Hello,

We need a hand-held repeating pipette for laboratories that portion reagents into long rows of tubes. It is filled once, then gives equal doses one after another, without batteries. It works with a disposable syringe tip of nominal 10 ml, which is part of this job. Only the tip may touch the liquid, and the user must be able to drop a used tip without touching it.

Protocols call for 0.3 to 0.9 ml, in tenths of a millilitre. One filling should give at least 25 doses of 0.3 ml or 8 of 0.9 ml. One waste dose after filling is acceptable; a short last dose is not. Volumes will be tested to ISO 8655-5.

People use it all day, in either hand. No routine thumb push should exceed 15 N, and fitting a tip should take less than 30 N. It must withstand 20 N on the dosing control, 30 N on the filling control and 20 N on the tip release. With the tip on, keep it under 330 mm long and 130 g, and the body under 40 mm wide. The tip must reach 35 mm down a tube of 8 mm bore.

The tip joins our existing family, so its coupling is fixed: a flange 23.5 mm across and 4 mm thick, and a piston head 7 mm across and 2 mm thick on a 3.2 mm neck. With the tip empty, the top of the head stands 13.5 mm above the flange.

Liquids are watery or contain ethanol, at 15 to 40 °C. The handle is wiped with isopropanol. Nothing is autoclaved.

We expect 20,000 a year, at a middle price. We are a plastics moulder with hand assembly. Our moulds can have straight side cores, but no collapsing or unscrewing ones, and we have no plastics welding.

Regards

# The design

**What the doses ask of bore and stroke**

1. *Bore 15.96 mm.* This gives 200 mm², so 0.1 ml is 0.5 mm of piston travel and 10 ml is 50 mm.
   - A 12 mm bore (113 mm²) needs 88 mm for 10 ml. Tip and handle would each grow by 38 mm, to about 376 mm in all, against a limit of 330.
   - A 20 mm bore with 1.2 mm walls is 22.4 mm outside. It leaves a ledge of 0.55 mm under the fixed 23.5 mm flange, too little to hold.
   - With the chosen bore, the handle is 200 mm long and the tip projects 100.

2. *Nine settings, 0.2 to 1.0 ml.* They cover the protocols with one setting to spare at each end. The carriage travels 51 mm: 50 for the liquid and the rest as reserve.

**Making every press the same dose**

3. *A rack and pawl, with a cover that hides teeth.* The thumb always makes the same stroke. The pawl first slides along a cover, drops over its edge into the rack, and drives the rack down to a fixed end.
   - The alternative is an adjustable end stop. It would carry the thumb's full force, and its error would go straight into the dose: 0.05 mm is 5% of a 1 mm step.
   - The pawl loads the cover only with its spring force. The cover's edge may be 0.25 mm out either way, because the teeth decide the step.

4. *Pitch 0.5 mm, 106 teeth.* One tooth is 0.1 ml. Fifty millimetres take 100 teeth; the other six cover the reserve and the length of the three-tooth pawl.

5. *A setting wheel 35.6 mm across in a 31 mm body.* It stands 2.3 mm proud on both sides, so either hand can turn it. A spiral groove moves the cover 0.5 mm per 30° click. An eccentric axle shifts the wheel up to 0.5 mm either way, which takes out moulding errors at assembly.

6. *Lever.* The thumb presses 40 mm from the pivot and the pawl's pin sits 15.8 mm from it. Over 30° the thumb moves 21 mm and the pin falls 8.2 mm (2 × 15.8 × sin 15°), enough for the 5 mm step and the idle slide before it.

**No short last dose**

7. *The cover also measures what is left.* Its sprung leaf rides on the rack. With less than one dose left, the leaf's edge sinks up to 1.5 mm over the rack's end, and the resting pawl about 1.2 mm with it. Two lugs on the pawl then land on fixed ledges and block the knob. The same edge sets dose and lock, so the lock follows the setting. A mark on the barrel would rely on the user watching it.

**Holding and dropping the tip**

8. *Two hooks under the flange, a sprung abutment above it.* The hooks pivot 10 mm from the axis and the middle of each barb bears at 10.8 mm or more, so a straight pull on the tip tends to shut them. Two springs (4.8 N/mm × 2.5 mm each) press the flange down with 24 N. A key drives wedges that spread the hooks, and the abutment pushes the tip out.

9. *A claw for the piston head.* It hangs on the carriage and swings 12° with the filling knob. A spring (4.1 N/mm × 3 mm, about 12 N) lifts it and clamps the head without play. Its heel runs on rails, so it opens only at the bottom.

**Loads through the small parts**

10. *Dosing, 20 N.* With the thumb 40 mm out, the pawl sees at most 20 × 40 / 13 = 62 N.
    - Shear over three tooth roots: 62 / (3 × 0.5 × 4) = 10 MPa. Rack and pawl are PPS-GF40.
    - The teeth stand in front of the rack's two pins, so the front pin carries 62 × 6.85 / 4.2 = 101 N. That is 9 MPa on the carriage's two 2.75 mm cheeks.
    - The lever's tangs, in PBT-GF30, see 20 × 14.6 / 12.3 = 24 MPa at their roots.

11. *Filling, 30 N.* With the thumb 34.5 mm from the locking lever's pin, the heel bears 30 × 34.5 / 28.5 = 36 N. The lever's weakest section, beside its spring pocket, is 4.2 × 3.9 mm: 36 × 25.7 / 10.6 = 87 MPa. That is high even for PBT-GF30, and the pocket's sharp corner adds to it. Before testing, the leg must be thickened and the corner rounded.

**A body that opens like a book**

12. *Two shells, split front and rear.* A one-piece tube 200 mm deep would lose 2.1 mm a side to 0.6° of draft, and could hold no cross ribs. The rear shell carries the mechanism; the front shell closes it with six screws. Walls are 2 mm and there is no metal frame, which keeps the mass down.

**Making it**

- At 20,000 a year every plastic piece but the card is injection moulded, with straight side cores where it has undercuts.
- Shells, knobs, key, panel and clip: PC. The knobs snap on; windows underneath free their barbs.
- Wheel, carriage and abutment: acetal, because they slide.
- Levers, cover, hooks, release slide and axle: PBT-GF30.
- Rack and pawl: moulded on their sides, with a side core for the teeth, so that no parting line crosses them.
- Tip: PP cylinder, HDPE piston. Without autoclaving, HDPE is allowed, and it makes a soft lip.
- Coil springs: 304 wire. Pawl spring: 301, wound. Volume card: die-cut PET.
- Bought: eight 2.2 mm thread-forming screws, four hardened dowels, two 2 mm pins, two 4 mm balls.

**Assembly, into the open rear shell**

1. Abutment with its springs; return springs and cover spring.
2. Carriage, with locking lever, rack and dowels already fitted.
3. Drive lever, with pawl and cover already fitted.
4. Hooks; release slide with key.
5. Detent spring and ball, wheel, axle and its screw.
6. Front shell and six screws; then the knobs.
7. Set the axle from the front and clamp it from behind. Glue in the face panel; add card and clip.
8. Join piston and cylinder, fit the tip, count steps and weigh doses.

**Check against the brief**

- 0.3 to 0.9 ml in tenths: met, 0.2 to 1.0 ml.
- Doses per filling: met, 32 of 0.3 ml (50 / 1.5, less one) and 10 of 0.9 ml.
- No short last dose: to be tested at all nine settings, with one tooth too few left: the leaf then sinks only part of the way, so the edge's tolerance must be worked out.
- Only the tip touches the liquid: met, as cylinder and piston are both part of it. Dropping it without touching it: to be tested, as the piston must slip out of the open socket by itself.
- ISO 8655-5: to be tested. About 0.1 ml of air stays in the empty tip, by estimate.
- Length: met, 300 mm. Width: met, 35.6 mm over the wheel.
- Mass: 105 g is planned and my estimate with the tip is 116 g; to be weighed.
- Tube: met, the nozzle is 43 mm long and at most 6.4 mm across.
- Coupling sizes: met, flange 23.5 × 4 mm, head 7 × 2 mm on a 3.2 mm neck, its top 25.5 − 12 = 13.5 mm above the flange.
- Either hand: met, all controls lie on the centre line or reach both sides.
- All-day use: not shown; wear of the teeth and fatigue of leaf and springs are to be calculated, for a life to be asked of the buyer.
- Thumb pushes below 15 N: to be tested. Estimates are 7 N to dose, 13 N to fill and 13.5 N to release.
- Fitting a tip below 30 N: to be tested; estimated at 24 N.
- 20 N dosing: to be tested along the whole path, down to the hooks and the lock's ledges; the sums above leave out notches, fatigue and one tooth bearing alone (31 MPa), which come first. 30 N filling: to be tested once the locking lever, now at 87 MPa, is strengthened. 20 N on the release: to be tested.
- Ethanol, and 15 to 40 °C: to be tested. Isopropanol on PC: to be tested, above all round the screws, where the plastic is under stress.
- Moulds and joining: met, with no collapsing cores or welding.
- Price: not costed.

**Still open in the design**

- A thumb that keeps pressing after emptying can open the claw: that takes 6.5 N, emptying 9 N. It needs a firmer catch.
- The release key is not interlocked; with the claw shut, the piston still holds the tip, but the abutment can push the cylinder 2 mm along it. An interlock must be added.
- A side push of about 1.4 N at the nozzle (24 × 6.5 / 108) starts to rock the tip; wider barbs should steady it.
- The shutter closes the long slot when the handle is empty. When it is full, about 46 mm below the knob is open to splashes, and calls for a flexible shutter, as a second rigid one has no room at the foot.

design.py (build123d, millimetres) builds the pieces and their assembly, and ends with product, the parts list, where each made piece names the folder of its shop programs. Its other words: bodies: what moves as one, the first standing still; joins: how the copies of a body hold; joints: a tree, each at 0 in the pose drawn; after: joints that move first; holds_by: the pair that keeps a setting, or hand, or load; stops: copies that meet at the end of a range; couples: gears, screws, belts and cables; followers: pushed along until they touch; springs: their two ends; order: each copy with the way it comes from, and how far; show: about six seconds of the product at work; stands: false if it is held, hung or bolted down; comes_out: pulls right out; limbs: a latch, tab or flap that bends as part of its piece; yearly: how many are made in a year; spec: the ratings, loads, sizes and flows of such a product; turn: leaves its place by turning. Part 1 of 2:

FILE: design.py
from functools import cache
from math import acos, asin, atan2, cos, degrees, hypot, radians, sin, sqrt, tan

from build123d import *

# Places in the handle: x across, y back from the tip's axis, z up from the foot.

DRAFT, PLAY, RIB = 0.6, 0.2, 1.4
SLOPE, SHUT_OFF = tan(radians(DRAFT)), tan(radians(5))  # of walls, and of edges at which the mould's halves shut on each other
CORNER_R, GATE_LUG_W, GATE_LUG_L = 0.9, 3, 1.6
PIN, PIN_TIGHT, PIN_CLOSE, PIN_FREE, BALL, SNUG, BARB = 2, 1.97, 2.05, 2.1, 4, 0.05, 0.5

# Housing
LENGTH, HALF, FRONT, BACK, SEAM, WALL, EDGE = 200, 15.5, -15.5, 14, -6, 2, 1.7
BODY = [  # z, half width, front, back
    (0, 17.5, -17, 15.5), (10, 17.4, -17, 15.5), (20, 17.2, -16.8, 15.3), (30, 16.8, -16.5, 15), (40, 16.3, -16.1, 14.6),
    (50, 15.8, -15.7, 14.2), *[(z, HALF, FRONT, BACK) for z in range(60, 100, 10)],
    (100, HALF, FRONT, 13.8), (110, HALF, FRONT, 12), (120, HALF, FRONT, 11.3), (130, HALF, FRONT, 13.7),
    *[(z, HALF, FRONT, BACK) for z in range(140, LENGTH + 1, 10)]]
FINGER_REST = [  # underside (y, z), top (y, z), half width
    ((5, 120), (5, 151), 13.8), ((11, 125.5), (11, 145), 13.2), ((16, 130), (16, 141.3), 12.7),
    ((21, 132.8), (21, 139.1), 12.7), ((28, 133.8), (28.5, 138.1), 13.1), ((35, 132.4), (36.8, 136.2), 13.4),
    ((40.5, 129), (43.4, 131.8), 12.5), ((44, 125), (47.2, 127), 9.5), ((45.8, 122.3), (48.3, 123.6), 5),
    ((46.9, 121.8), (47.7, 122.2), 1.5)]
REST_CORE = [(2, 8.5, 128, 143.5), (11, 8.2, 129, 142), (15.5, 8, 132.3, 139), (21, 7.5, 135, 136.9)]
FILL_SLOT_W, FILL_SLOT, TAB_W, TAB_H = 7.5, (36, 109.2), 9, 4.2
SCREWS = [(side * x, z) for x, z in ((9.4, 47), (9.4, 104), (5.2, 193)) for side in (1, -1)]
SCREW, SCREW_SEAT, SCREW_FLOOR, BOSS_JOINT, PILOT, COUNTERBORE = 2.2, 4.5, 2.3, -2, 1.85, 4.6
PANEL_W, PANEL_Z, PANEL_T, PANEL_SUNK = 26.6, (152, 197.5), 1.1, 0.9
WINDOW_R, WINDOW_ANGLE, BEZEL = (4.6, 14), 57, 1.2
CLIP_Z, CLIP_BED, CLIP_W, DOVETAIL_W, DOVETAIL_TOP = 162, 10.3, 24.2, 19.8, 12.3
CARD_W, CARD_H, CARD_T, CARD_Z, CLIP_PIP_Z = 16.4, 32, 0.3, 179.6, 198

# Tip: the maker's own flange and piston head; 200 square mm of bore give 200 microlitres a millimetre
TIP_OUT, NOZZLE_L, BARREL, BORE, TIP_FLOOR = 100, 43, 18, 15.96, -55.8
FLANGE, FLANGE_Z, HEAD, NECK, HEAD_Z = 23.5, (8, 12), 7, 3.2, (23.5, 25.5)
SCALE_Z, SCALE_L, MARK_W, MARK_DEPTH = -55.3, 50, 0.7, 0.2
SEAL_SQUEEZE, LIP_T, LIP_L = 0.2, 0.8, 3.5
TIP_WALL, TIP_DRAFT, ORIFICE, THROAT, SPIKE_L, DISC, DISC_Z, ROD_RIBS = 1.2, 0.5, 1, 3.6, 42, 15.7, -41.2, (7, 4.2, 3)

# Tip seat and release
SEAT, RING, RING_FLATS, RING_T, RING_DROP, RING_LIFT, RING_SPRING_X = 24, 29, 23.2, 1.6, 2, 0.15, 7.8
HOOK_X, HOOK_Z, HOOK_T, HOOK_IN, HOOK_BARB, HOOK_TAIL, HOOK_SPRING_Z, TRUNNION = 10, 29, 13, 12, 10.8, 12.6, 34.5, 3
RELEASE_Y, WEDGE_Z, WEDGE, GUIDE_Z, KEY_SCREW_Z = (-12, -10), (16, 20), 0.3, 23.1, 18.7
KEY_W, KEY_H, KEY_Z, KEY_BACK, KEY_TRAVEL = 20, 24, 15.2, -14.6, 2.5

# Carriage, locking lever and rack
TRAVEL, CARRIAGE_HALF, CARRIAGE_BACK, CARRIAGE_Z, SOCKET_R, SOCKET_Z = 51, 5, 6.8, (31, 58), 4.8, 15
WING_Z, WING_SPAN, SHUTTER_Y = 39, 12.8, (-12, -10.8)
LOCK_Y, LOCK_Z, LOCK_T, LOCK_SWING, LOCK_FLOAT = 2.5, 45, 4.2, 12, 0.25
LOCK_BALL_Y, POCKET_ROOF, CLICK_ANGLE, CLAW_W, CLAW_T, CLAW_RAMP, CLAW_SEAT = 1.5, 42.2, 45, 5.2, 2.4, 1.3, 1
STEM_Z, STEM_END, STEM_BARB, NECK_Y, NECK_Z, HEEL_Z, HEEL_W = (47.6, 53.4), -30.5, -19.5, -13.1, 42.5, (15, 18), 9
RACK_W, RACK_ROOT, RACK_BACK, PITCH, TOOTH, TEETH, RACK_RAMP = 4.4, -2.5, 1, 0.5, 0.3, 106, 38
RACK_PINS = [(0, 54), (4.2, 54)]

# Drive lever, pawl and rack cover
PIVOT_Y, PIVOT_Z, SWING, PAWL_ARM = 8, 128.5, 30, 15.8
LEG_X, LEG_Z, TANG_Z, TANG_ROOT, TANG_BARB, TANG_END = (5.5, 8.2), (134.5, 139), 135.3, -15.4, -27.5, -29.5
STUD_Y, STUD_Z, STUD_R, RETURN_X = -2, 130.4, 1.3, 7.2
PAWL_NOSE, PAWL_TEETH, PAWL_BACK, PAWL_W, PAWL_EYE, PAWL_SLEEVE = (5.1, -13.4), 3, 20, 4, 4.6, 3.7
LUG_CORNER, LUG_LAND, CATCH_X, CATCH_LAND, CATCH_RAKE = (0.5, -6.2), 0.7, (2.4, 4.2), 0.9, 9
COVER_HALF, COVER_Y, COVER_FOOT, COVER_WING, COVER_SPAN, FOLLOWER = 4, (-4, 2.6), 138.5, (-0.6, 1), 13.6, 3.2
COVER_BRIDGE, COVER_SEAT, COVER_SPRING_Y, CHANNEL_BACK = (149.5, 156.9), 143.4, 6.7, RACK_BACK + 0.6
LEAF_W, LEAF_T, LEAF_ROOT, LEAF_KNEE, LEAF_BEND = 4.2, 0.9, 146, 136, 4
COIL_R, COIL_WIRE, COIL_PITCH, COIL_X, COIL_LEG = 2.15, 0.4, 0.48, 2.55, 7.4

# Stroke wheel: nine clicks, each one tooth of the rack
WHEEL_R, WHEEL_Z, WHEEL_Y, WHEEL_RIBS, CLICK, CLICKS, MARK_R = 17.8, 168.5, (-8.3, -4.3), 48, 30, range(-4, 5), 9
SPIRAL_R, SPIRAL_END, DETENT_R, DIMPLE = 8, 126, 14.4, 0.95
AXLE, AXLE_FLANGE, JOURNALS, THROW, WHEEL_SEAT = 5.8, 9, (5.4, 4.4), 0.5, -3.95

# Knobs: y, half width, lower z, upper z
DOSE_KNOB = [(-14.5, 9.9, 133, 149.7), (-18, 10, 132.8, 148.8), (-21, 10, 132.8, 145.2), (-24.5, 9.9, 133.1, 142.1),
             (-29, 9.5, 134, 141.6), (-33, 8.3, 135.3, 142.1), (-36.4, 6, 137.2, 142.7), (-38.3, 3.3, 139, 142.4),
             (-39, 1, 140.4, 141.5)]
FILL_KNOB = [(-16.8, 7.9, 44.4, 57.6), (-20.5, 7.75, 44.7, 57.3), (-25, 7.5, 45.2, 56.6), (-29.5, 6.9, 46, 55.2),
             (-33.8, 5.6, 46.9, 53.7), (-36.6, 3.4, 48.2, 52.4), (-37.6, 1, 49.6, 51)]
FILL_SCOOPS = [(-36, 94.2, 80), (-32, 6.2, 80)]  # y, z, diameter of the hollows for the thumb
KNOB_BACK, KNOB_HOLLOW = FILL_KNOB[0][0], 40

# Coil springs: wire, outside, active coils, free and fitted length
SMALL_SPRING = (0.3, 3.2, 6, 9, 6)
DETENT_SPRING = (0.5, 4, 5, 9, 6.5)
ABUTMENT_SPRING = (0.6, 4, 6, 9, 6.5)
CLAMP_SPRING = (0.6, 4, 7, 11, 8)
RETURN_SPRING = (0.6, 5.4, 12, 23.5, 18.5)
COVER_SPRING = (0.7, 7.6, 7, 18.5, 12)


def polar(r, angle, centre=(0, 0)):
    return centre[0] + r * cos(radians(angle)), centre[1] + r * sin(radians(angle))


def swung(point, angle, centre):
    """Where a point of a lever, measured from its pivot, lies when the lever is turned."""
    return polar(point[1], angle + 90, polar(point[0], angle, centre))


def nest(wire, outside, *_):
    """From a ball's centre to the end of the spring that it sits in."""
    return sqrt((BALL / 2)**2 - (outside / 2 - wire)**2)


# Sizes that follow from those above
LEG_STOP = [polar(reach, 180 + SWING, polar(LEG_Z[0] - PIVOT_Z, 90 + SWING, (PIVOT_Y, PIVOT_Z))) for reach in (25, 19)]
PAWL_Y, PAWL_Z = polar(PAWL_ARM, 180 - SWING / 2, (PIVOT_Y, PIVOT_Z))
PAWL_L = hypot(*PAWL_NOSE)
# At rest the pawl lies on the cover's leaf: held forward by the rack, or sunk back once the rack has run out.
LEAF_SUNK = (LEAF_KNEE - PAWL_Z - PAWL_NOSE[1]) * tan(radians(LEAF_BEND))
FREE_TILT, PAWL_TILT = (degrees(asin((COVER_Y[0] + sunk - PAWL_Y) / PAWL_L) - asin(PAWL_NOSE[0] / PAWL_L)) for sunk in (0, LEAF_SUNK))
LUG = (PAWL_NOSE[0] - TOOTH, PAWL_NOSE[1] - (PAWL_TEETH - 1) * PITCH)
CATCH = swung(LUG, FREE_TILT, (PAWL_Y + 0.35, PAWL_Z - PLAY))
STROKE_END = 2 * PIVOT_Z - PAWL_Z - sqrt(PAWL_L**2 - (RACK_ROOT - PAWL_Y)**2)
STEP, RESERVE, PIN_PLAY = 3, 0.9, 0.08
LAST_TOOTH = STROKE_END + PAWL_TEETH * PITCH - RESERVE
# The pawl's back slides over this edge, and its teeth enter midway between those of the rack.
COVER_EDGE = STROKE_END + PIN_PLAY + STEP + 1.5 * PITCH + (RACK_ROOT - 2 * TOOTH - COVER_Y[0]) * tan(radians(PAWL_BACK))
COVER_TRAVEL = SPIRAL_END / CLICK * PITCH
LEDGE_Z = (CARRIAGE_Z[1] + TRAVEL, STUD_Z - STUD_R - RETURN_SPRING[4])
POST_HALF = STUD_Z + STUD_R + SNUG - PIVOT_Z
PANEL_BED = FRONT + PANEL_SUNK
RING_TOP = FLANGE_Z[1] + RING_T
LOCK_BALL_Z = POCKET_ROOF - CLAMP_SPRING[4] - nest(*CLAMP_SPRING)
CLICK_PIN = polar((BALL + PIN) / 2, CLICK_ANGLE - 90, (LOCK_BALL_Y, LOCK_BALL_Z))
CARRIAGE_PINS = [(LOCK_Y, LOCK_Z), *RACK_PINS, CLICK_PIN]
WHEEL_BALL_Y = WHEEL_Y[1] - DIMPLE + BALL / 2 / sin(radians(60))
BALL_NEST = nest(*DETENT_SPRING)
DETENT_L = BALL_NEST + DETENT_SPRING[4]
# The pawl spring's legs lie on the pawl's lug and on the lever's stud.
COIL_FROM = PAWL_TILT + degrees(atan2(LUG_CORNER[1], LUG_CORNER[0]) + acos((COIL_R + COIL_WIRE / 2) / hypot(*LUG_CORNER)))
COIL_TO = 4 * 360 + 270 + degrees(atan2(STUD_Z - PAWL_Z, STUD_Y - PAWL_Y)
                                  + asin((COIL_R + COIL_WIRE / 2 + STUD_R) / hypot(STUD_Z - PAWL_Z, STUD_Y - PAWL_Y)))


def depth(y):
    """The sketch plane (x, z) at y; it faces the front."""
    return Plane.XZ.offset(-y)


def about(part, y, z):
    """The piece with its own origin at this place of the handle."""
    return Part([Pos(0, -y, -z) * part.solid()])


def block(x0, x1, y0, y1, z0, z1):
    return Solid.make_box(x1 - x0, y1 - y0, z1 - z0, Plane((x0, y0, z0)))


def frustum(*ends):
    """A solid between two rectangles: x, x, z, z at y."""
    return Solid.make_loft([Wire.make_polygon([(x0, y, z0), (x1, y, z0), (x1, y, z1), (x0, y, z1)]) for x0, x1, z0, z1, y in ends], ruled=True)


def rib(x0, x1, z0, z1, top, root, slope=SLOPE):
    """A block with these sizes at y = top, which grows by the draft toward y = root."""
    g = abs(root - top) * slope
    return frustum((x0, x1, z0, z1, top), (x0 - g, x1 + g, z0 - g, z1 + g, root))


def rib_pairs(rows, root):
    """Ribs on both sides; one that starts at x = 0 runs right across."""
    return [rib(a, b, *rest, root) for x0, x1, *rest in rows for a, b in ([(x0, x1), (-x1, -x0)] if x0 else [(-x1, x1)])]


def boss(x, z, d, top, root):
    """A round boss or hole, d across at y = top, which grows by the draft toward y = root."""
    high = abs(root - top)
    return Solid.make_cone(d / 2, d / 2 + high * SLOPE, high, Plane((x, top, z), z_dir=(0, root - top, 0)))


def cross_bar(y, z, d, x0, x1):
    return Solid.make_cylinder(d / 2, x1 - x0, Plane((x0, y, z), z_dir=(1, 0, 0)))


def turned(*outline):
    """The outline (r, z) revolved about z."""
    return Solid.revolve(Face(Wire.make_polygon([(0, r, z) for r, z in outline])), 360, Axis.Z)


def oval(angle, n):
    """A point of the unit oval: n = 2 is a circle, 4 nearly a square."""
    c, s = polar(1, angle)
    return polar((abs(c)**n + abs(s)**n)**(-1 / n), angle)


def paddle(rows, lower=2.6, upper=2.6):
    """A smooth body through ovals: underside (y, z), top (y, z), half width."""
    wires = []
    for under, top, half in rows:
        a, b = Vector(0, *under), Vector(0, *top)
        units = [oval(t, upper if t % 360 < 180 else lower) for t in range(90, 450, 15)]
        points = [(a + b) / 2 + (b - a) / 2 * v + Vector(half * u, 0, 0) for u, v in units]
        wires.append(Wire([Edge.make_spline(points, periodic=True, parameters=list(range(25)))]))
    return Solid.make_loft(wires)


def knob(rows, lower=2.6, upper=2.6):
    return paddle([((y, z0), (y, z1), half) for y, half, z0, z1 in rows], lower, upper)


@cache
def half_body(side, inset=0, past=0):
    """The front (-1) or rear (1) half of the housing, inset from its skin and reaching past the seam."""
    wires = []
    for z, half, front, back in BODY:
        half, high = half - inset, abs((back if side > 0 else front) - SEAM) - inset
        end = (z == 0) - (z == LENGTH)
        place = lambda x, h: Vector(x, SEAM + side * h, z + end * (inset + h * SLOPE))
        units = [oval(t, 4 if side > 0 else 2.6) for t in range(0, 181, 15)]
        points = [place((half - 2 * SLOPE * high * v) * u, high * v) for u, v in units]
        ways = [(place(-2 * SLOPE, way) - place(0, 0)) * high * radians(15) for way in (1, -1)]
        arch = Edge.make_spline(points, ways, parameters=list(range(13)), scale=False)
        corners = [points[-1], *([place(-half, -past), place(half, -past)] if past else []), points[0]]
        wires.append(Wire([arch, *Wire.make_polygon(corners, close=False).edges()]))
    body = Solid.make_loft(wires)
    if inset:
        return body
    return body.fillet(EDGE, [e for e in body.edges() if e.bounding_box().size.Y > 5])


def key_room():
    ends = [depth(y) * Pos(0, KEY_Z) * Wire([Edge.make_ellipse(KEY_W / 2 + play, KEY_H / 2 + play)]) for y, play in ((-19, 0.25), (19, -0.2))]
    return Solid.make_loft(ends, ruled=True)


def wheel_room():
    return Pos(0, 0, WHEEL_Z) * Rot(X=-90) * turned(
        (12.5, WHEEL_Y[0] - 0.4), (15.4, WHEEL_Y[0] - 0.4), (WHEEL_R + 0.8, -6.6), (WHEEL_R + 0.9, SEAM),
        (WHEEL_R + THROW + PLAY, WHEEL_Y[1] + 0.5), (12.5, WHEEL_Y[1] + 0.5))


def seat_room():
    """Mouth with lead-in, guide for the flange, and the room in which the abutment moves."""
    low, high, r, flat = FLANGE_Z[1] - RING_DROP, RING_TOP + RING_LIFT, RING / 2 + PLAY, RING_FLATS / 2 + PLAY
    mouth = turned((0, -1), (SEAT / 2 + 1.8, -1), (SEAT / 2, 0.8), (SEAT / 2, low), (0, low))
    return mouth + (turned((0, low), (r, low), (r, high), (0, high)) & block(-13, 13, -flat, flat, 0, 20))


def hook_room():
    return rib_pairs([(0, 15.6, 3, 19, 5), (0, 15.2, 3.2, 14, HOOK_T / 2 + 0.3), (0, 15.25, 18, 33, 2.8)], SEAM - 1)


def catches():
    """Two ribs beside the rack. The pawl's lugs pass in front of their ledges only while the rack holds up the cover's leaf."""
    (y, z), face, nook, (x0, x1) = CATCH, RACK_ROOT, polar(1.2, CATCH_RAKE, CATCH), CATCH_X
    with BuildPart() as part:
        with BuildSketch(Plane.YZ):
            Polygon((face, LEDGE_Z[0]), (18, LEDGE_Z[0]), (18, z + 3), (nook[0], z + 3), nook, CATCH,
                    (y, z - CATCH_LAND), (face, z - CATCH_LAND - (face - y) * tan(radians(PAWL_BACK))), align=None)
        extrude(amount=x1 + 1, both=True)
    return [part.part & plate for plate in rib_pairs([(x0, x1, LEDGE_Z[0] + 0.2, z + 1.8, y - 0.1)], 17)]


def dovetail():
    """It narrows upward, so that the clip runs free until it is home."""
    with BuildPart() as part:
        with BuildSketch(Plane.XY.offset(CLIP_Z - 1)):
            top, root = DOVETAIL_W / 2 + 0.2, DOVETAIL_W / 2 - 0.9
            Polygon((-root, CLIP_BED - 0.6), (root, CLIP_BED - 0.6), (top, DOVETAIL_TOP + 0.5), (-top, DOVETAIL_TOP + 0.5), align=None)
        extrude(amount=LENGTH - CLIP_Z + 2, taper=DRAFT)
    return part.part


def window_outline(grow):
    with BuildSketch() as fan:
        Circle(WINDOW_R[1])
        Circle(WINDOW_R[0], mode=Mode.SUBTRACT)
        Polygon((0, 0), polar(30, 90 - WINDOW_ANGLE), polar(30, 90 + WINDOW_ANGLE), align=None, mode=Mode.INTERSECT)
        inner, outer = fan.vertices().group_by(Axis.Y)
        fillet(outer, 3.2)
        fillet(inner, 1.8)
        if grow:
            offset(amount=grow)
    return Pos(0, WHEEL_Z) * fan.sketch


def panel_outline(grow):
    half, round_z = PANEL_W / 2 + grow, PANEL_Z[0] + PANEL_W / 2
    with BuildSketch() as outline:
        with BuildLine():
            Polyline((-half, round_z), (-half, PANEL_Z[1] + grow), (half, PANEL_Z[1] + grow), (half, round_z))
            ThreePointArc((half, round_z), (0, PANEL_Z[0] - grow), (-half, round_z))
        make_face()
        fillet(outline.vertices().group_by(Axis.Y)[-1], 2 + grow)
        add(window_outline(0.15 - grow), mode=Mode.SUBTRACT)
    return Solid.extrude(depth(SEAM - 1) * outline.face(), (0, -12, 0))


def lug_pocket():
    """It takes the panel's lug, and leaves room under the skin for the gate's vestige"""
    half = GATE_LUG_W / 2 + PLAY
    return rib(-half, half, PANEL_Z[0] - 1, PANEL_Z[0] + PANEL_T + PLAY, PANEL_BED - SNUG, SEAM)


def leg_slots():
    """The drive lever's legs land flat on their lower ends; the tangs' barbs pass through them."""
    middle = (sum(LEG_X) - BARB) / 2
    with BuildPart() as slots:
        with BuildSketch(Plane.YZ.offset(middle), Plane.YZ.offset(-middle)):
            Polygon((-12, LEG_Z[1]), (-19, LEG_Z[1]), *LEG_STOP, align=None)
        extrude(amount=LEG_X[1] - middle + 0.25, both=True)
    return slots.solids()


def make_front_shell():
    ribs = [  # x, x, z, z, top
        (9.4, 11, WALL + 0.3, 10.5, -HOOK_T / 2 - 0.3), (10.8, 12.6, 8.6, 15.4, -HOOK_T / 2 - 0.3),  # guide flange and abutment
        (10.8, 12.6, 15, WEDGE_Z[1], RELEASE_Y[0]),  # stop the release slide
        (0, CARRIAGE_HALF, FILL_SLOT[0] - 1.3, FILL_SLOT[1] + 1.3, SHUTTER_Y[0] - PLAY),  # rim of the long slot
        (2.2, 3.4, 30, 160, SHUTTER_Y[0] - PLAY),  # guide the shutter
        (RETURN_X - 0.6, RETURN_X + 0.6, 111, 116, STUD_Y - 3.1),  # keep the return springs
        (LEG_X[1] + 0.45, LEG_X[1] + 1.6, PIVOT_Z - 6, PIVOT_Z + 6, SEAM - PLAY),  # keep the pawl's pin
        (10.2, 11.6, PIVOT_Z - POST_HALF + 0.16, PIVOT_Z + POST_HALF - 0.16, PIVOT_Y - PIN / 2),  # posts that keep the pivot pin
        (11, 12.6, PIVOT_Z - 0.7, PIVOT_Z + 0.7, 2),  # brace them
        (5.5, 6.7, 141, 150, COVER_WING[0] - PLAY),  # guide the cover
        (0, 3, WHEEL_Z + 13.8, WHEEL_Z + 15, WHEEL_Y[0] - 0.05),  # bears the detent's thrust
        *[row for z in (70, 95, 120, 148) for row in ((11.3, 13.3, z, z + 1.2, SEAM + 2), (11.3, HALF, z, z + 1.2, SEAM))]]  # align the shells
    with BuildPart() as inside:
        add(rib_pairs(ribs, -18))
        add([boss(x, z, 5.4, BOSS_JOINT, -18) for x, z in SCREWS])
        add([boss(x, HOOK_Z, TRUNNION + 2.6, -HOOK_T / 2 - PLAY, -18) for x in (HOOK_X, -HOOK_X)])
        add(boss(0, WHEEL_Z, 9.8, WHEEL_Y[0] - 1.6, -18))
        extrude(depth(-11.5) * window_outline(0), 6)
        add(half_body(-1, 1.4, 16), mode=Mode.INTERSECT)
    with BuildPart() as part:
        add(half_body(-1))
        add(half_body(-1, WALL, 1), mode=Mode.SUBTRACT)
        add(inside.part)
        add([rib(-20, 20, -1, WALL + 0.05, SEAM + 4, -20), key_room() & block(-HALF, HALF, -20, -12, 0, 30)], mode=Mode.SUBTRACT)
        add(panel_outline(0.15) - half_body(-1, PANEL_SUNK), mode=Mode.SUBTRACT)
        add([seat_room(), wheel_room() - block(-10, 10, -20, 0, 140, 195)], mode=Mode.SUBTRACT)
        extrude(depth(-16) * window_outline(-BEZEL), -5, taper=3, mode=Mode.SUBTRACT)
        for y, slope in ((-12, SLOPE), (FRONT + 0.7, 0.5)):  # the long slot and its bevelled rim
            add(rib(-FILL_SLOT_W / 2, FILL_SLOT_W / 2, *FILL_SLOT, y, -18, slope), mode=Mode.SUBTRACT)
        add([*leg_slots(), lug_pocket()], mode=Mode.SUBTRACT)
        add(block(-TAB_W / 2 - PLAY, TAB_W / 2 + PLAY, -19, -12, -1, 6), mode=Mode.SUBTRACT)  # takes the foot plate's tab
        add([boss(x, z, PILOT - 0.1, -12, BOSS_JOINT) for x, z in SCREWS], mode=Mode.SUBTRACT)
        add([boss(x, HOOK_Z, TRUNNION + 0.1, -12, 0) for x in (HOOK_X, -HOOK_X)], mode=Mode.SUBTRACT)
        add(boss(THROW, WHEEL_Z, JOURNALS[0] + 0.1, -16, SEAM), mode=Mode.SUBTRACT)
    return part.part


def rear_room():
    """The inside of the rear shell, rounded where end walls and cross ribs meet its wall."""
    ribs = [  # x, x, z, z, top
        (CATCH_X[1] + 0.25, HALF, LEDGE_Z[0] + 0.05, LEDGE_Z[1] - 0.05, -5),  # stop the carriage, seat the return springs
        (8.6, HALF, PIVOT_Z + POST_HALF, PIVOT_Z + POST_HALF + RIB, -3.5),  # hold the lever down while the case is open
        (10.2, HALF, PIVOT_Z - POST_HALF - RIB, PIVOT_Z - POST_HALF, -3.5),  # with them, locate the front shell's posts
        (COVER_HALF + PLAY, HALF, 158.8, 160.2, COVER_Y[0] + 0.5)]  # hold the cover sideways, and stop it while the wheel is out
    with BuildPart() as room:
        add(Pos(0, -SNUG, 0) * half_body(1, WALL))
        add(block(-HALF, HALF, CLIP_BED - 1.8, 18, CLIP_Z - WALL, LENGTH), mode=Mode.SUBTRACT)
        for x0, x1, z0, z1, top in ribs:
            grow = 2 * (BACK - top) * SLOPE
            with BuildSketch(depth(BACK)):
                with Locations([(side * (x0 + x1) / 2, (z0 + z1) / 2) for side in (1, -1)]):
                    Rectangle(x1 - x0 + grow, z1 - z0 + grow)
            extrude(amount=BACK - top, taper=DRAFT, mode=Mode.SUBTRACT)
        wall, roof = room.faces().sort_by(SortBy.AREA)[-1], room.faces().sort_by(Axis.Z)[-1]
        fillet([roof.edges().sort_by(Axis.Y)[-1], *[e for e in wall.edges() if e.bounding_box().size.Y > 10]], CORNER_R)
        add(block(-7.3, 7.3, 0, CLIP_BED, CLIP_Z + WALL, 188))
    return room.part


def make_rear_shell():
    rail = CARRIAGE_HALF + PLAY
    # The heel swings under the rails' ends: open, the carriage cannot rise.
    rail_end = swung((CARRIAGE_BACK - LOCK_Y, HEEL_Z[1] - LOCK_Z), LOCK_SWING, (LOCK_Y, LOCK_Z))[1] + LOCK_FLOAT + 0.3
    tower_top, spring_z = RELEASE_Y[1] + SMALL_SPRING[4], RING_TOP + ABUTMENT_SPRING[4]
    ribs = [  # x, x, z, z, top
        (6.2, 7.7, 1, 16, 8),  # guide flange and abutment
        (5.8, 11.5, spring_z + 0.05, spring_z + 1.4, tower_top),  # seat the abutment's springs, guide the wedges
        (10.1, 11.6, WEDGE_Z[0] + 0.5, spring_z + 1.4, 1 - HOOK_T / 2 + KEY_TRAVEL),  # stop the wedges
        (HOOK_X - 2, HOOK_X - 0.6, GUIDE_Z, HOOK_Z, HOOK_T / 2 + 0.5),  # brace the hooks' bearings
        (rail, rail + RIB, 31, WING_Z - 0.05, -2),  # seat the hook springs, stop the carriage
        (rail, rail + RIB, WING_Z - 1, LEDGE_Z[1] - 0.5, 2),  # carriage rails
        (CLAW_W / 2 + 0.35, 4.1, rail_end, LEDGE_Z[0] + 0.6, CARRIAGE_BACK + PLAY),  # back the carriage, and keep the claw shut once it has risen
        (CATCH_X[0] + 0.5, RETURN_X, LEDGE_Z[0] + 0.2, LEDGE_Z[1] - 0.2, RACK_ROOT + 0.2),  # tie the catches to them
        (RETURN_X - 0.7, RETURN_X + 0.7, LEDGE_Z[1] - 1, 116, STUD_Y + 3.5), (RETURN_X + 3, RETURN_X + 4.3, LEDGE_Z[1] - 1, 114, -4),  # keep the springs
        (0, RIB / 2, LEDGE_Z[0], 119, RACK_BACK + SNUG),  # backs the rack against the pawl's thrust, to its last tooth
        (8.4, HALF, PIVOT_Z - POST_HALF - 0.3, PIVOT_Z + POST_HALF + 0.3, PIVOT_Y - 0.8),  # pivot bearings
        (COVER_HALF + PLAY, COVER_HALF + PLAY + RIB, 142, 165, COVER_WING[1] + PLAY),  # guide the cover
        (0, COVER_HALF + 1, COVER_SEAT - 1.3, COVER_SEAT - 0.05, COVER_Y[1] + SNUG),  # backs it, and seats its spring
        (0, 0.9, WHEEL_Z, WHEEL_Z + DETENT_R, WHEEL_SEAT + 0.5),  # braces the axle's boss
        (8.8, 10.3, WHEEL_Z - 4, WHEEL_Z + 4, WHEEL_SEAT)]  # back the wheel
    with BuildPart() as inside:
        add(rib_pairs(ribs, 18))
        add(catches())
        for x, z in SCREWS:
            add([boss(x, z, 5, BOSS_JOINT, 3), boss(x, z, 7, SCREW_FLOOR, 18)])
        for side in (1, -1):
            add(boss(side * RING_SPRING_X, GUIDE_Z, 5, tower_top, 18))
            add(boss(side * HOOK_X, HOOK_Z, TRUNNION + 2.6, HOOK_T / 2 + PLAY, 18))
        add([boss(0, WHEEL_Z + DETENT_R, BALL + 3, WHEEL_SEAT, 18), boss(THROW, WHEEL_Z, JOURNALS[1] + 2.6, WHEEL_SEAT, 18)])
        add(half_body(1, 1, 1), mode=Mode.INTERSECT)
    with BuildPart() as part:
        add([half_body(1), paddle(FINGER_REST, 3.2)])
        fillet([e for e in part.edges() if e.is_closed and e.bounding_box().min.Y < BACK], EDGE)  # the finger rest's root
        add([rear_room(), knob(REST_CORE)], mode=Mode.SUBTRACT)
        add(hook_room(), mode=Mode.SUBTRACT)
        tab = rib(-TAB_W / 2, TAB_W / 2, 1, TAB_H, -18, BACK) - key_room()
        add(half_body(-1) & (rib(-20, 20, -5, WALL - 0.2, SEAM - 14, SEAM + 1) + tab))  # foot plate, on which the front shell ends
        add(rib(-TAB_W / 2 - PLAY, TAB_W / 2 + PLAY, 1, TAB_H + PLAY, 0, BACK))  # fills what the tab hides from the core
        add(inside.part)
        pad = dovetail() & block(-HALF, HALF, 0, DOVETAIL_TOP, 0, LENGTH + 2)
        add(block(-HALF, HALF, CLIP_BED, 18, CLIP_Z, LENGTH + 0.5) - pad, mode=Mode.SUBTRACT)
        with BuildSketch(depth(DOVETAIL_TOP)):
            with Locations((0, CARD_Z)):
                RectangleRounded(CARD_W + 2 * PLAY, CARD_H + 2 * PLAY, 1.2)
        extrude(amount=CARD_T, mode=Mode.SUBTRACT)
        with Locations(depth(DOVETAIL_TOP + 0.3) * Pos(0, CLIP_PIP_Z)):  # the clip snaps over it
            Cone(0.3, 2, 0.6)
        add([seat_room(), wheel_room() - block(-11, 11, -20, 0, 140, 195)], mode=Mode.SUBTRACT)
        with BuildSketch(Plane.YZ):
            with Locations((PIVOT_Y - 1, PIVOT_Z)):
                SlotCenterToCenter(2, PIN)
        extrude(amount=11.15, both=True, mode=Mode.SUBTRACT)
        for x, z in [*SCREWS, (THROW, WHEEL_Z)]:
            add([boss(x, z, SCREW + 0.2, BOSS_JOINT, 6), boss(x, z, COUNTERBORE, SCREW_SEAT, 18)], mode=Mode.SUBTRACT)
        add([boss(x, GUIDE_Z, 2.25, 12.5, tower_top) for x in (RING_SPRING_X, -RING_SPRING_X)], mode=Mode.SUBTRACT)
        add([boss(0, WHEEL_Z + DETENT_R, d, floor, SEAM) for d, floor in ((BALL + PLAY, WHEEL_BALL_Y + DETENT_L), (2.6, 10))], mode=Mode.SUBTRACT)
        add(boss(THROW, WHEEL_Z, JOURNALS[1] + 0.1, SCREW_FLOOR, SEAM), mode=Mode.SUBTRACT)
        add([boss(x, HOOK_Z, TRUNNION + 0.1, 11, 0) for x in (HOOK_X, -HOOK_X)], mode=Mode.SUBTRACT)
    return part.part


def make_face_panel():
    with BuildPart() as part:
        add(panel_outline(0))
        add(half_body(-1, PANEL_SUNK - PANEL_T), mode=Mode.INTERSECT)
        lug = block(-GATE_LUG_W / 2, GATE_LUG_W / 2, FRONT, PANEL_BED + GATE_LUG_L, PANEL_Z[0] - 1, PANEL_Z[0] + PANEL_T)  # carries the gate
        add(half_body(-1, PANEL_SUNK - 0.05) - lug, mode=Mode.SUBTRACT)
    return about(part.part, 0, WHEEL_Z)


def make_clip():
    with BuildPart() as part:
        with BuildSketch(Plane.XY.offset(CLIP_Z + 0.1)):
            half = CLIP_W / 2
            Polygon((-half, CLIP_BED + 0.05), (half, CLIP_BED + 0.05), (half - 0.2, BACK), (0.2 - half, BACK), align=None)
            fillet(vertices().group_by(Axis.Y)[-1], 1.3)
        extrude(amount=LENGTH - CLIP_Z - 1.1)
        add([Pos(0, 0.06, 0) * dovetail(), block(-2, 2, CLIP_BED, 18, CLIP_PIP_Z - 1.35, LENGTH)], mode=Mode.SUBTRACT)
        add([rib(-6, 6, z, z + 0.4, BACK + 0.5, BACK - 0.1, 0.6) for z in range(CLIP_Z + 1, CLIP_Z + 6, 2)])  # thumb ridges
    return about(part.part, CLIP_BED, CLIP_Z)


def make_card():
    with BuildPart() as part:
        with BuildSketch():
            RectangleRounded(CARD_W, CARD_H, 1)
        extrude(amount=CARD_T)
    return part.part


def make_wheel():
    """Its back lies on z = 0."""
    thick = WHEEL_Y[1] - WHEEL_Y[0]
    with BuildPart() as part:
        add(turned((AXLE / 2, 0), (WHEEL_R, 0), (WHEEL_R, 2.2), (15, thick), (AXLE / 2 + 0.05, thick)))
        with PolarLocations(WHEEL_R + 0.1, WHEEL_RIBS, 180 / WHEEL_RIBS):
            Cylinder(0.75, 2 * thick, mode=Mode.SUBTRACT)
        with BuildSketch():  # spiral groove
            with BuildLine():
                inner, outer = (Spline([polar(SPIRAL_R + side - n / 8 * COVER_TRAVEL, -90 - n / 8 * SPIRAL_END) for n in range(-8, 9)])
                                for side in (-FOLLOWER / 2, FOLLOWER / 2 + PLAY))
                SagittaArc(outer @ 1, inner @ 1, FOLLOWER / 2 + SNUG)
                SagittaArc(inner @ 0, outer @ 0, FOLLOWER / 2 + SNUG)
            make_face()
        extrude(amount=2.2, mode=Mode.SUBTRACT)
        with BuildSketch():  # radial notches for the ball
            with Locations([Rot(Z=90 + k * CLICK) * Pos(DETENT_R, 0) for k in CLICKS]):
                SlotCenterToCenter(2 * THROW, 2 * DIMPLE * tan(radians(60)))
        extrude(amount=DIMPLE - 0.15, taper=60, mode=Mode.SUBTRACT)
        with BuildSketch(Plane.XY.offset(thick)):  # ticks at whole steps, dots at half steps
            for k in CLICKS:
                with PolarLocations(MARK_R, 1, 90 + k * CLICK):
                    Circle(0.6) if k % 2 else SlotOverall(4.5, 1.2)
        extrude(amount=-0.5, mode=Mode.SUBTRACT)
    return part.part


def make_axle():
    """An eccentric: turned with a 2.5 hexagon key, it shifts wheel and cover until each click gives its count of teeth.
    A screw from behind clamps it, and its flange holds the wheel in the rear shell."""
    shoulder, end = WHEEL_Y[0] - SNUG, PANEL_BED + 0.4
    with BuildPart() as part:
        add([boss(THROW, WHEEL_Z, JOURNALS[0] - 0.1, end, shoulder), boss(0, WHEEL_Z, AXLE_FLANGE, shoulder - 1.3, shoulder),
             boss(0, WHEEL_Z, AXLE - PLAY, WHEEL_SEAT - PLAY, shoulder), boss(THROW, WHEEL_Z, JOURNALS[1], SCREW_FLOOR, WHEEL_SEAT - PLAY)])
        add(boss(THROW, WHEEL_Z, PILOT - 0.05, -4.5, SCREW_FLOOR), mode=Mode.SUBTRACT)
        with BuildSketch(depth(end)):
            with Locations((THROW, WHEEL_Z)):
                RegularPolygon(1.35, 6, major_radius=False)
        extrude(amount=-7.5, taper=DRAFT, mode=Mode.SUBTRACT)
    return about(part.part, WHEEL_Y[0], WHEEL_Z)


def cover_window(half, back):
    """The rack's channel in front of the cover's bridge; its ends lean."""
    (low, high), front = COVER_BRIDGE, COVER_Y[0] - 1
    lean = lambda y: (CHANNEL_BACK - y) * SHUT_OFF
    return frustum(*[(-half - grow, half + grow, low - lean(y), high + lean(y), y) for y, grow in ((back, 0), (front, (back - front) * SLOPE))])


def make_cover():
    """Its leaf hides the rack's teeth from the pawl; the wheel sets where the leaf's edge lies, and so the dose.
    The leaf's shoe rides on the rack. With less than one dose left it sinks over the rack's end, as drawn: the last-step lock."""
    pin_z, (front, back), mid = WHEEL_Z - SPIRAL_R, COVER_Y, COVER_WING[0]
    inner, under, shoe, edge = RACK_W / 2 + 0.3, front + LEAF_T, RACK_ROOT - TOOTH - front, COVER_EDGE - LEAF_KNEE
    blade = [(0, 0), (0, edge), (shoe - 0.4, edge), (shoe, edge + 0.3), (shoe, edge + 1.8), (LEAF_T, edge + 2.8), (LEAF_T, 0)]
    with BuildPart() as part:
        add([rib(-COVER_HALF + 0.04, COVER_HALF - 0.04, z, pin_z + 1.8, y, mid) for y, z in ((front, LEAF_ROOT), (back, COVER_FOOT))])
        add(block(-COVER_SPAN / 2, COVER_SPAN / 2, *COVER_WING, 143, 156))
        add(rib(-3.5, 3.5, COVER_BRIDGE[1] + 0.8, pin_z + 1.7, WHEEL_Y[1] + SNUG, front + 0.5))  # bears on the wheel's back
        add(boss(0, pin_z, FOLLOWER - 0.05, WHEEL_Y[1] - 1.7, front + 0.5))
        add(rib(-3.5, 3.5, COVER_SEAT + COVER_SPRING[4] + 0.08, COVER_BRIDGE[1] - 0.15, 10.5, back - 0.5))  # the spring takes up all play
        for z0, z1 in ((COVER_FOOT - 1, COVER_BRIDGE[0]), (COVER_BRIDGE[1], pin_z + 3)):  # the rack's channel, open behind and in front by turns
            add(rib(-inner, inner, z0, z1, under, back + 1), mode=Mode.SUBTRACT)
        add(cover_window(inner, CHANNEL_BACK), mode=Mode.SUBTRACT)
        with BuildSketch(depth(0)):  # leads the rising rack in
            with Locations((0, COVER_FOOT - 0.1)):
                Trapezoid(2 * inner + 1.4, 3, 72, align=(Align.CENTER, Align.MIN))
        extrude(amount=back + 1, both=True, mode=Mode.SUBTRACT)
        with BuildSketch(Plane.YZ):
            Polygon((front, LEAF_ROOT + 1), *[swung(point, LEAF_BEND, (front, LEAF_KNEE)) for point in blade], (under, LEAF_ROOT + 1), align=None)
        extrude(amount=LEAF_W / 2, both=True)
    return about(part.part, 0, LEAF_KNEE)


def make_rack():
    """Sawteeth with their steep flanks upward: the pawl drives it down and clicks back over it. The ramp at its end lifts the cover's leaf."""
    flanks = [LAST_TOOTH - k * PITCH for k in range(TEETH)]
    teeth = [point for z in flanks for point in ((RACK_ROOT - TOOTH, z), (RACK_ROOT, z - PITCH))]
    shoulder, foot, (crest, end) = CARRIAGE_Z[1] - 0.5, LOCK_Z + 5.5, polar(3.5, RACK_RAMP, teeth[0])
    with BuildPart() as part:
        with BuildSketch(Plane.YZ):
            Polygon((RACK_ROOT, foot), (CARRIAGE_BACK, foot), (CARRIAGE_BACK, shoulder), (RACK_BACK, shoulder),
                    (RACK_BACK, end - 0.7), (RACK_BACK - 0.4, end), (crest, end), *teeth, align=None)
            with Locations(*RACK_PINS):
                Circle(PIN_CLOSE / 2, mode=Mode.SUBTRACT)
        extrude(amount=RACK_W / 2, both=True)
    return about(part.part, 0, CARRIAGE_Z[1])


def claw_window():
    return rib(-CLAW_W / 2 - 0.3, CLAW_W / 2 + 0.3, HEAD_Z[0] - 3, HEAD_Z[1] - 0.8, 1.4, 9)


def make_carriage(drilled=True):
    half, (low, high), roof, top = CARRIAGE_HALF, CARRIAGE_Z, HEAD_Z[1], FILL_SLOT[1] + 2
    gap, socket = RACK_W / 2 + SNUG, HEAD / 2 + PLAY
    sill = LOCK_Z + LOCK_FLOAT + (STEM_Z[0] - LOCK_Z) / cos(radians(LOCK_SWING)) - (LOCK_Y - SHUTTER_Y[0]) * tan(radians(LOCK_SWING))
    with BuildPart() as part:
        for z0, z1, reach in ((low - 1, high + 0.5, SHUTTER_Y[1] - 0.1), (roof + 0.5, low + 1, -4), (roof + 0.5, high + 0.5, CARRIAGE_BACK)):
            with BuildSketch(depth(0)):  # cheeks
                with Locations((0, z0)):
                    Rectangle(2 * half, z1 - z0, align=(Align.CENTER, Align.MIN))
            extrude(amount=-reach, taper=DRAFT)
        add(rib(-8, 8, roof, low + 0.1, SHUTTER_Y[0], -4, -SHUT_OFF), mode=Mode.SUBTRACT)  # their lower edges lean
        add(frustum((-WING_SPAN / 2, WING_SPAN / 2, high - RIB, high + 0.2, 0), (PLAY - half, half - PLAY, high - 1, high + 0.2, SHUTTER_Y[1] - 0.7)))  # gussets of the upper wings
        add(rib(-gap, gap, roof, high + 1, SHUTTER_Y[1], 9), mode=Mode.SUBTRACT)
        for z0, z1 in ((WING_Z, LOCK_Z - 2), (high - 2.4, high + 0.2)):  # wings, which meet the stops
            add([block(x, x + 2, 0, 1.8, z0, z1) for x in (WING_SPAN / 2 - 2, -WING_SPAN / 2)])
        add(rib(-8, 8, high + 0.1, high + 2, SHUTTER_Y[0], 9), mode=Mode.SUBTRACT)
        with BuildSketch(Plane.YZ):  # shuts the long slot
            front, back = SHUTTER_Y
            Polygon((front, low + PLAY), (back, low + PLAY), (back, top - 1.5), (front + 0.6, top), (front, top), align=None)
        extrude(amount=half - PLAY, both=True)
        add(block(-gap, gap, -13, SHUTTER_Y[1], sill, STEM_Z[1] + 0.6), mode=Mode.SUBTRACT)  # the open lever lies on its sill
        add(turned((socket + 0.6, SOCKET_Z), (SOCKET_R, SOCKET_Z), (SOCKET_R, roof + 2), (0, roof + 2),  # its roof clears the piston's gate
                   (0, roof + 0.4), (1.2, roof + 0.4), (1.4, roof), (socket - 0.05, roof), (socket + 0.05, SOCKET_Z + 1)))
        add(claw_window(), mode=Mode.SUBTRACT)
        if drilled:
            add([cross_bar(y, z, PIN_TIGHT, -7, 7) for y, z in CARRIAGE_PINS], mode=Mode.SUBTRACT)
    return about(part.part, 0, LOCK_Z)


def make_locking_lever():
    """It floats on its pin, so that the clamp spring lifts the claw and holds the piston's head against the socket's roof without play.
    The same spring's ball passes over a pin of the carriage between shut and open."""
    claw, leg, (under, top) = HEAD_Z[0], SOCKET_R + 0.25, STEM_Z
    wall, lip, taper = BALL / 2 + 0.1, LOCK_BALL_Z - 0.6, (NECK_Y - STEM_END) * SLOPE
    with BuildPart() as part:
        with BuildSketch(Plane.YZ):
            Polygon((leg, claw - 3), (SOCKET_R, HEEL_Z[1]), (SOCKET_R, HEEL_Z[0]), (CARRIAGE_BACK - 0.3, HEEL_Z[0]), (8.7, 25), (9.4, 32), (7, LOCK_Z),  # leg
                    (4.5, LOCK_Z + 3.6), (-2, LOCK_Z + 4.2), (-6, top), (NECK_Y, top), (STEM_END, top - taper), (STEM_END, under + taper),  # stem
                    (STEM_BARB - 2, under + taper / 2), (STEM_BARB - 0.4, under - BARB + 0.1), (STEM_BARB, under - BARB + 0.1),  # the knob's snap arm
                    (STEM_BARB, under + 1.1), (STEM_END + 2.2, under + 1.2), (STEM_END + 2.2, under + 2.2), (STEM_BARB + 0.4, under + 2.2),
                    (STEM_BARB + 1, under + 1.6), (STEM_BARB + 1, under + taper / 3), (NECK_Y, under), (-9.5, under), (-6, 43),
                    (LOCK_BALL_Y - wall - 2, lip), (LOCK_BALL_Y - wall, lip), (LOCK_BALL_Y - wall, POCKET_ROOF),  # the spring's pocket
                    (LOCK_BALL_Y + wall, POCKET_ROOF), (LOCK_BALL_Y + wall, lip), (leg - 0.6, lip), (leg, lip - 0.6), align=None)
            with Locations((LOCK_Y, LOCK_Z)):
                SlotOverall(PIN + 2 * LOCK_FLOAT, PIN_FREE, rotation=90, mode=Mode.SUBTRACT)
        extrude(amount=LOCK_T / 2, both=True)
        with BuildSketch(Plane.YZ):  # forked claw, whose tines ramp under the piston's head even with the heel lifted to the rails' ends
            Polygon((leg + 1, claw), (HEAD / 2 - CLAW_SEAT, claw), (-1, claw - CLAW_RAMP), (-1, claw - CLAW_T), (leg + 1, claw - CLAW_T), align=None)
        extrude(amount=CLAW_W / 2, both=True)
        with BuildSketch(Plane.XY.offset(claw)):
            with Locations((0, -1)):
                SlotCenterToCenter(2, NECK + 0.3, rotation=90)
        extrude(amount=-3, mode=Mode.SUBTRACT)
        with BuildSketch(Plane.YZ) as heel:  # it runs on the rear shell's rails, as far below the pin as the thumb is in front of it
            Polygon((SOCKET_R, HEEL_Z[0]), (CARRIAGE_BACK, HEEL_Z[0]), (CARRIAGE_BACK, HEEL_Z[1]), (SOCKET_R, HEEL_Z[1]), align=None)
            fillet(heel.vertices().group_by(Axis.X)[-1], 0.9)
        extrude(amount=HEEL_W / 2, both=True)
    return about(part.part, LOCK_Y, LOCK_Z)


def filling_socket():
    half, taper = LOCK_T / 2 + SNUG, (NECK_Y - STEM_END) * SLOPE - SNUG
    return rib(-half, half, STEM_Z[0] + taper, STEM_Z[1] - taper, STEM_END, -12) + rib(-1.7, 1.7, 49, 51.6, -34, STEM_END)


def filling_window():
    """The stem's barb catches in it, and is pressed in through it to take the knob off."""
    return Pos(0, STEM_BARB + SNUG, STEM_Z[0]) * Rot(X=-90) * rib(-LOCK_T / 2 - 0.1, LOCK_T / 2 + 0.1, -2.2, 0, -0.3, 30)


def make_filling_knob():
    with BuildPart() as part:
        add(knob(FILL_KNOB, 3.2, 3.2))
        add([cross_bar(y, z, d, -HALF, HALF) for y, z, d in FILL_SCOOPS], mode=Mode.SUBTRACT)
        add(rib_pairs([(0, FILL_SLOT_W / 2 - 0.3, NECK_Z, 56.5, NECK_Y)], KNOB_BACK))  # neck, which runs in the long slot
        add([filling_socket(), filling_window()], mode=Mode.SUBTRACT)
    return about(part.part, FRONT, STEM_Z[0])


def make_drive_lever(drilled=True):
    """A fork that straddles the rack and carries the pawl. Its tangs spring apart to snap into the knob."""
    inner, outer = LEG_X
    with BuildPart() as part:
        with BuildSketch(Plane.YZ.offset(inner - BARB)):
            Polygon(polar(2.2, 240, (PIVOT_Y, PIVOT_Z)), polar(2.2, 55, (PIVOT_Y, PIVOT_Z)), (-2, 136.2), (-9, LEG_Z[1]), (TANG_ROOT, LEG_Z[1]),
                    (TANG_END, LEG_Z[1] - 0.3), (TANG_END, TANG_Z + 0.3), (TANG_ROOT, TANG_Z), (TANG_ROOT, LEG_Z[0]), (-11, LEG_Z[0]),
                    (PAWL_Y, 130.6), (1.5, 130.6), align=None)
            with Locations((PAWL_Y, PAWL_Z)):
                Circle(2.4)
        extrude(amount=outer - inner + BARB)
        with BuildSketch(Plane.XY.offset(PIVOT_Z)):
            Polygon((inner, 12), (inner, TANG_BARB), (inner - BARB, TANG_BARB), (inner - BARB, TANG_BARB - 0.4), (inner + 0.2, TANG_END),
                    (inner + 1.4, TANG_END), (outer, TANG_ROOT), (outer, 12), align=None)
        extrude(amount=15, both=True, mode=Mode.INTERSECT)
        add(cross_bar(STUD_Y, STUD_Z, 2 * STUD_R, COVER_HALF - 0.5, RETURN_X + 2.6))  # rocks on the return spring
        with Locations((RETURN_X, STUD_Y, STUD_Z - 1.8)):
            Cone(0.7, 1.2, 3.6)
        mirror(about=Plane.YZ)
        add(cross_bar(PIVOT_Y, PIVOT_Z, 4.8, -outer, outer))
        if drilled:
            add([cross_bar(PIVOT_Y, PIVOT_Z, PIN_CLOSE, -9, 9), cross_bar(PAWL_Y, PAWL_Z, PIN_CLOSE, -9, 9)], mode=Mode.SUBTRACT)
    return about(part.part, PIVOT_Y, PIVOT_Z)


def knob_hollow():
    """The dispensing knob's back follows the crown of the front shell."""
    return Solid.make_cylinder(KNOB_HOLLOW, LENGTH, Plane((0, KNOB_BACK - 0.3 + KNOB_HOLLOW, 0)))


def dispensing_socket():
    """A pocket for each tang, and the coring between them."""
    ends = ((LEG_X[0] - 0.2, LEG_X[1] + 0.25, TANG_Z - 0.08, LEG_Z[1] + 0.08, -14), (LEG_X[0] - SNUG, LEG_X[0] + 2, TANG_Z + 0.25, LEG_Z[1] - 0.25, TANG_END - SNUG))
    tangs = [frustum(*[(side * x0, side * x1, *rest) for x0, x1, *rest in ends]) for side in (1, -1)]
    return [*tangs, frustum((-3.8, 3.8, 134.6, 141.5, -14), (-2.6, 2.6, 137.4, 139.4, -34)), rib(-5.5, 5.5, 140.6, 144, -18.8, -14)]


def dispensing_windows():
    """The tangs' barbs catch in them, and are pushed aside through them to take the knob off."""
    return [Pos(0, TANG_BARB + SNUG, LEG_Z[1] - 0.23) * Rot(X=-90) * window for window in rib_pairs([(4.1, LEG_X[0], -2.2, 0, 0)], 30)]


def make_dispensing_knob():
    with BuildPart() as part:
        add(knob(DOSE_KNOB, 4.2, 2.2))
        add([knob_hollow(), *dispensing_socket(), *dispensing_windows()], mode=Mode.SUBTRACT)
    return about(part.part, FRONT, TANG_Z)


def make_pawl():
    """Drawn as it lies in the rack; its teeth share the load. The lugs beside them take the thumb's force in the last-step lock."""
    (tip, top), (root, sole), (front, shoulder) = PAWL_NOSE, LUG, LUG_CORNER
    teeth = [point for k in range(PAWL_TEETH) for point in ((tip, sole + k * PITCH), (root, sole + (k + 1) * PITCH))]
    back = root - 1.6
    rise, heel = (root - back) * tan(radians(PAWL_BACK)), sole - (root - back) * tan(radians(CATCH_RAKE - PAWL_TILT))
    foot = [(front, heel + 1), (front + 1, heel), (back, heel), LUG]
    with BuildPart() as part:
        with BuildSketch(Plane.YZ):
            Polygon((-1.8, 0), *foot, *teeth, (back, top + PITCH + rise), (back - 0.4, shoulder), (1.8, 0), align=None)
            Circle(PAWL_EYE / 2)
        extrude(amount=PAWL_W / 2, both=True)
        with BuildSketch(Plane.YZ):
            Polygon(LUG_CORNER, *foot, (root, sole + LUG_LAND), (back, sole + LUG_LAND + rise), (back, top + PITCH + rise), (back - 0.4, shoulder), align=None)
        extrude(amount=CATCH_X[1] - 0.1, both=True)
        add(cross_bar(0, 0, PAWL_SLEEVE, 0.1 - LEG_X[0], LEG_X[0] - 0.1))  # centres it between the legs, and carries its spring
        add(cross_bar(0, 0, PIN_FREE, -6, 6), mode=Mode.SUBTRACT)
    return part.part


def make_pawl_spring():
    """Wound about z."""
    with BuildPart() as part:
        with BuildLine() as wire:
            coil = Helix(COIL_PITCH, COIL_PITCH * (COIL_TO - COIL_FROM) / 360, COIL_R)
            Line(coil @ 0 - (coil % 0) * COIL_LEG, coil @ 0)
            Line(coil @ 1, coil @ 1 + (coil % 1) * COIL_LEG)
        with BuildSketch(Plane(coil @ 0 - (coil % 0) * COIL_LEG, z_dir=coil % 0)):
            Circle(COIL_WIRE / 2)
        sweep(path=wire.wire())
    return part.part

def make_hook():
    """It swings about y on trunnions in both shells; +x is outward. Its wide barb follows the flange, so that the tip cannot rock."""
    inner, tail, half = HOOK_IN - HOOK_X, HOOK_TAIL - HOOK_X, HOOK_T / 2
    catch, spring, outer = FLANGE_Z[0] - 0.12 - HOOK_Z, HOOK_SPRING_Z - HOOK_Z, inner + 1.6
    with BuildPart() as part:
        with BuildSketch(Plane.XZ):
            Polygon((0, -2), (inner - 1, -2), (inner, -3), (inner, catch), (-1, catch), (-1, catch - 4), (outer - 0.3, catch - 4),
                    (outer, catch - 1), (outer, 2), (0, 2), align=None)
            Circle(2)
        extrude(amount=half, both=True)
        with BuildSketch():  # its back follows the shell
            Polygon((-3, -half), (inner + 0.9, -half), (outer + 0.1, -3), (outer + 0.1, 3), (inner + 0.9, half), (-3, half), align=None)
        extrude(amount=HOOK_Z, both=True, mode=Mode.INTERSECT)
        add(Pos(-HOOK_X, 0, catch) * turned((0, -5), (HOOK_IN + 1, -5), (HOOK_BARB, -0.6), (HOOK_BARB, 1), (0, 1)), mode=Mode.SUBTRACT)
        add([block(tail, outer, -2.5, 2.5, 2, spring + 2), cross_bar(0, spring, 2.2, tail - 2.5, tail)])
        Cylinder(TRUNNION / 2, HOOK_T + 2 * TRUNNION, rotation=(90, 0, 0))
    return part.part


def make_abutment():
    """It holds the flange down on the hooks, and pushes the tip out when they open."""
    with BuildPart() as part:
        with BuildSketch():
            Circle(RING / 2)
            Rectangle(RING_FLATS, RING_FLATS, mode=Mode.INTERSECT)
            Circle(5.8, mode=Mode.SUBTRACT)
        extrude(amount=RING_T)
        with Locations((RING_SPRING_X, 0, RING_T + 1.5), (-RING_SPRING_X, 0, RING_T + 1.5)):
            Cone(1.35, 1.2, 3)
    return part.part


def make_release_slide():
    (front, back), touch = RELEASE_Y, -HOOK_T / 2
    wide = HOOK_IN + WEDGE * (KEY_TRAVEL + 0.1)
    with BuildPart() as part:
        with BuildSketch(Plane.XY.offset(sum(WEDGE_Z) / 2)):  # the wedge that spreads a hook
            Polygon((0, front), (wide - 0.8, front), (wide + 0.1, back - 0.8), (wide, touch - KEY_TRAVEL - 0.1), (HOOK_IN - WEDGE, touch + 1),
                    (10.1, touch + 1), (10, back + 1.5), (8.5, back), (0, back), align=None)
        extrude(amount=(WEDGE_Z[1] - WEDGE_Z[0]) / 2, both=True)
        add(rib(-1, 14, WEDGE_Z[0] + 0.15, WEDGE_Z[1] - 0.15, 0, front - 1), mode=Mode.INTERSECT)
        add(block(0, 10, front, back, WEDGE_Z[0], GUIDE_Z + 2.5))
        add(boss(RING_SPRING_X, GUIDE_Z, 2.05, 3, back))
        mirror(about=Plane.YZ)
        add(boss(0, KEY_SCREW_Z, SCREW + 0.2, front, back), mode=Mode.SUBTRACT)
    return about(part.part, front, KEY_SCREW_Z)


def key_form(inset):
    """An oval button whose dished face rises toward the foot."""
    with BuildPart() as form:
        with BuildSketch(depth(0)):
            Ellipse(KEY_W / 2 - inset, KEY_H / 2 - inset)
        with BuildSketch(depth(-16)):
            Ellipse(KEY_W / 2 - inset - 0.3, KEY_H / 2 - inset - 0.3)
        loft()
        with BuildSketch(Plane.YZ):
            with BuildLine():
                dish = ThreePointArc((1.3 * inset - 15, -13), (inset - 6.3, 0), (inset - 3.7, 13))
                Polyline(dish @ 1, (-20, 13), (-20, -13), dish @ 0)
            make_face()
        extrude(amount=KEY_W, both=True, mode=Mode.SUBTRACT)
    return form.part
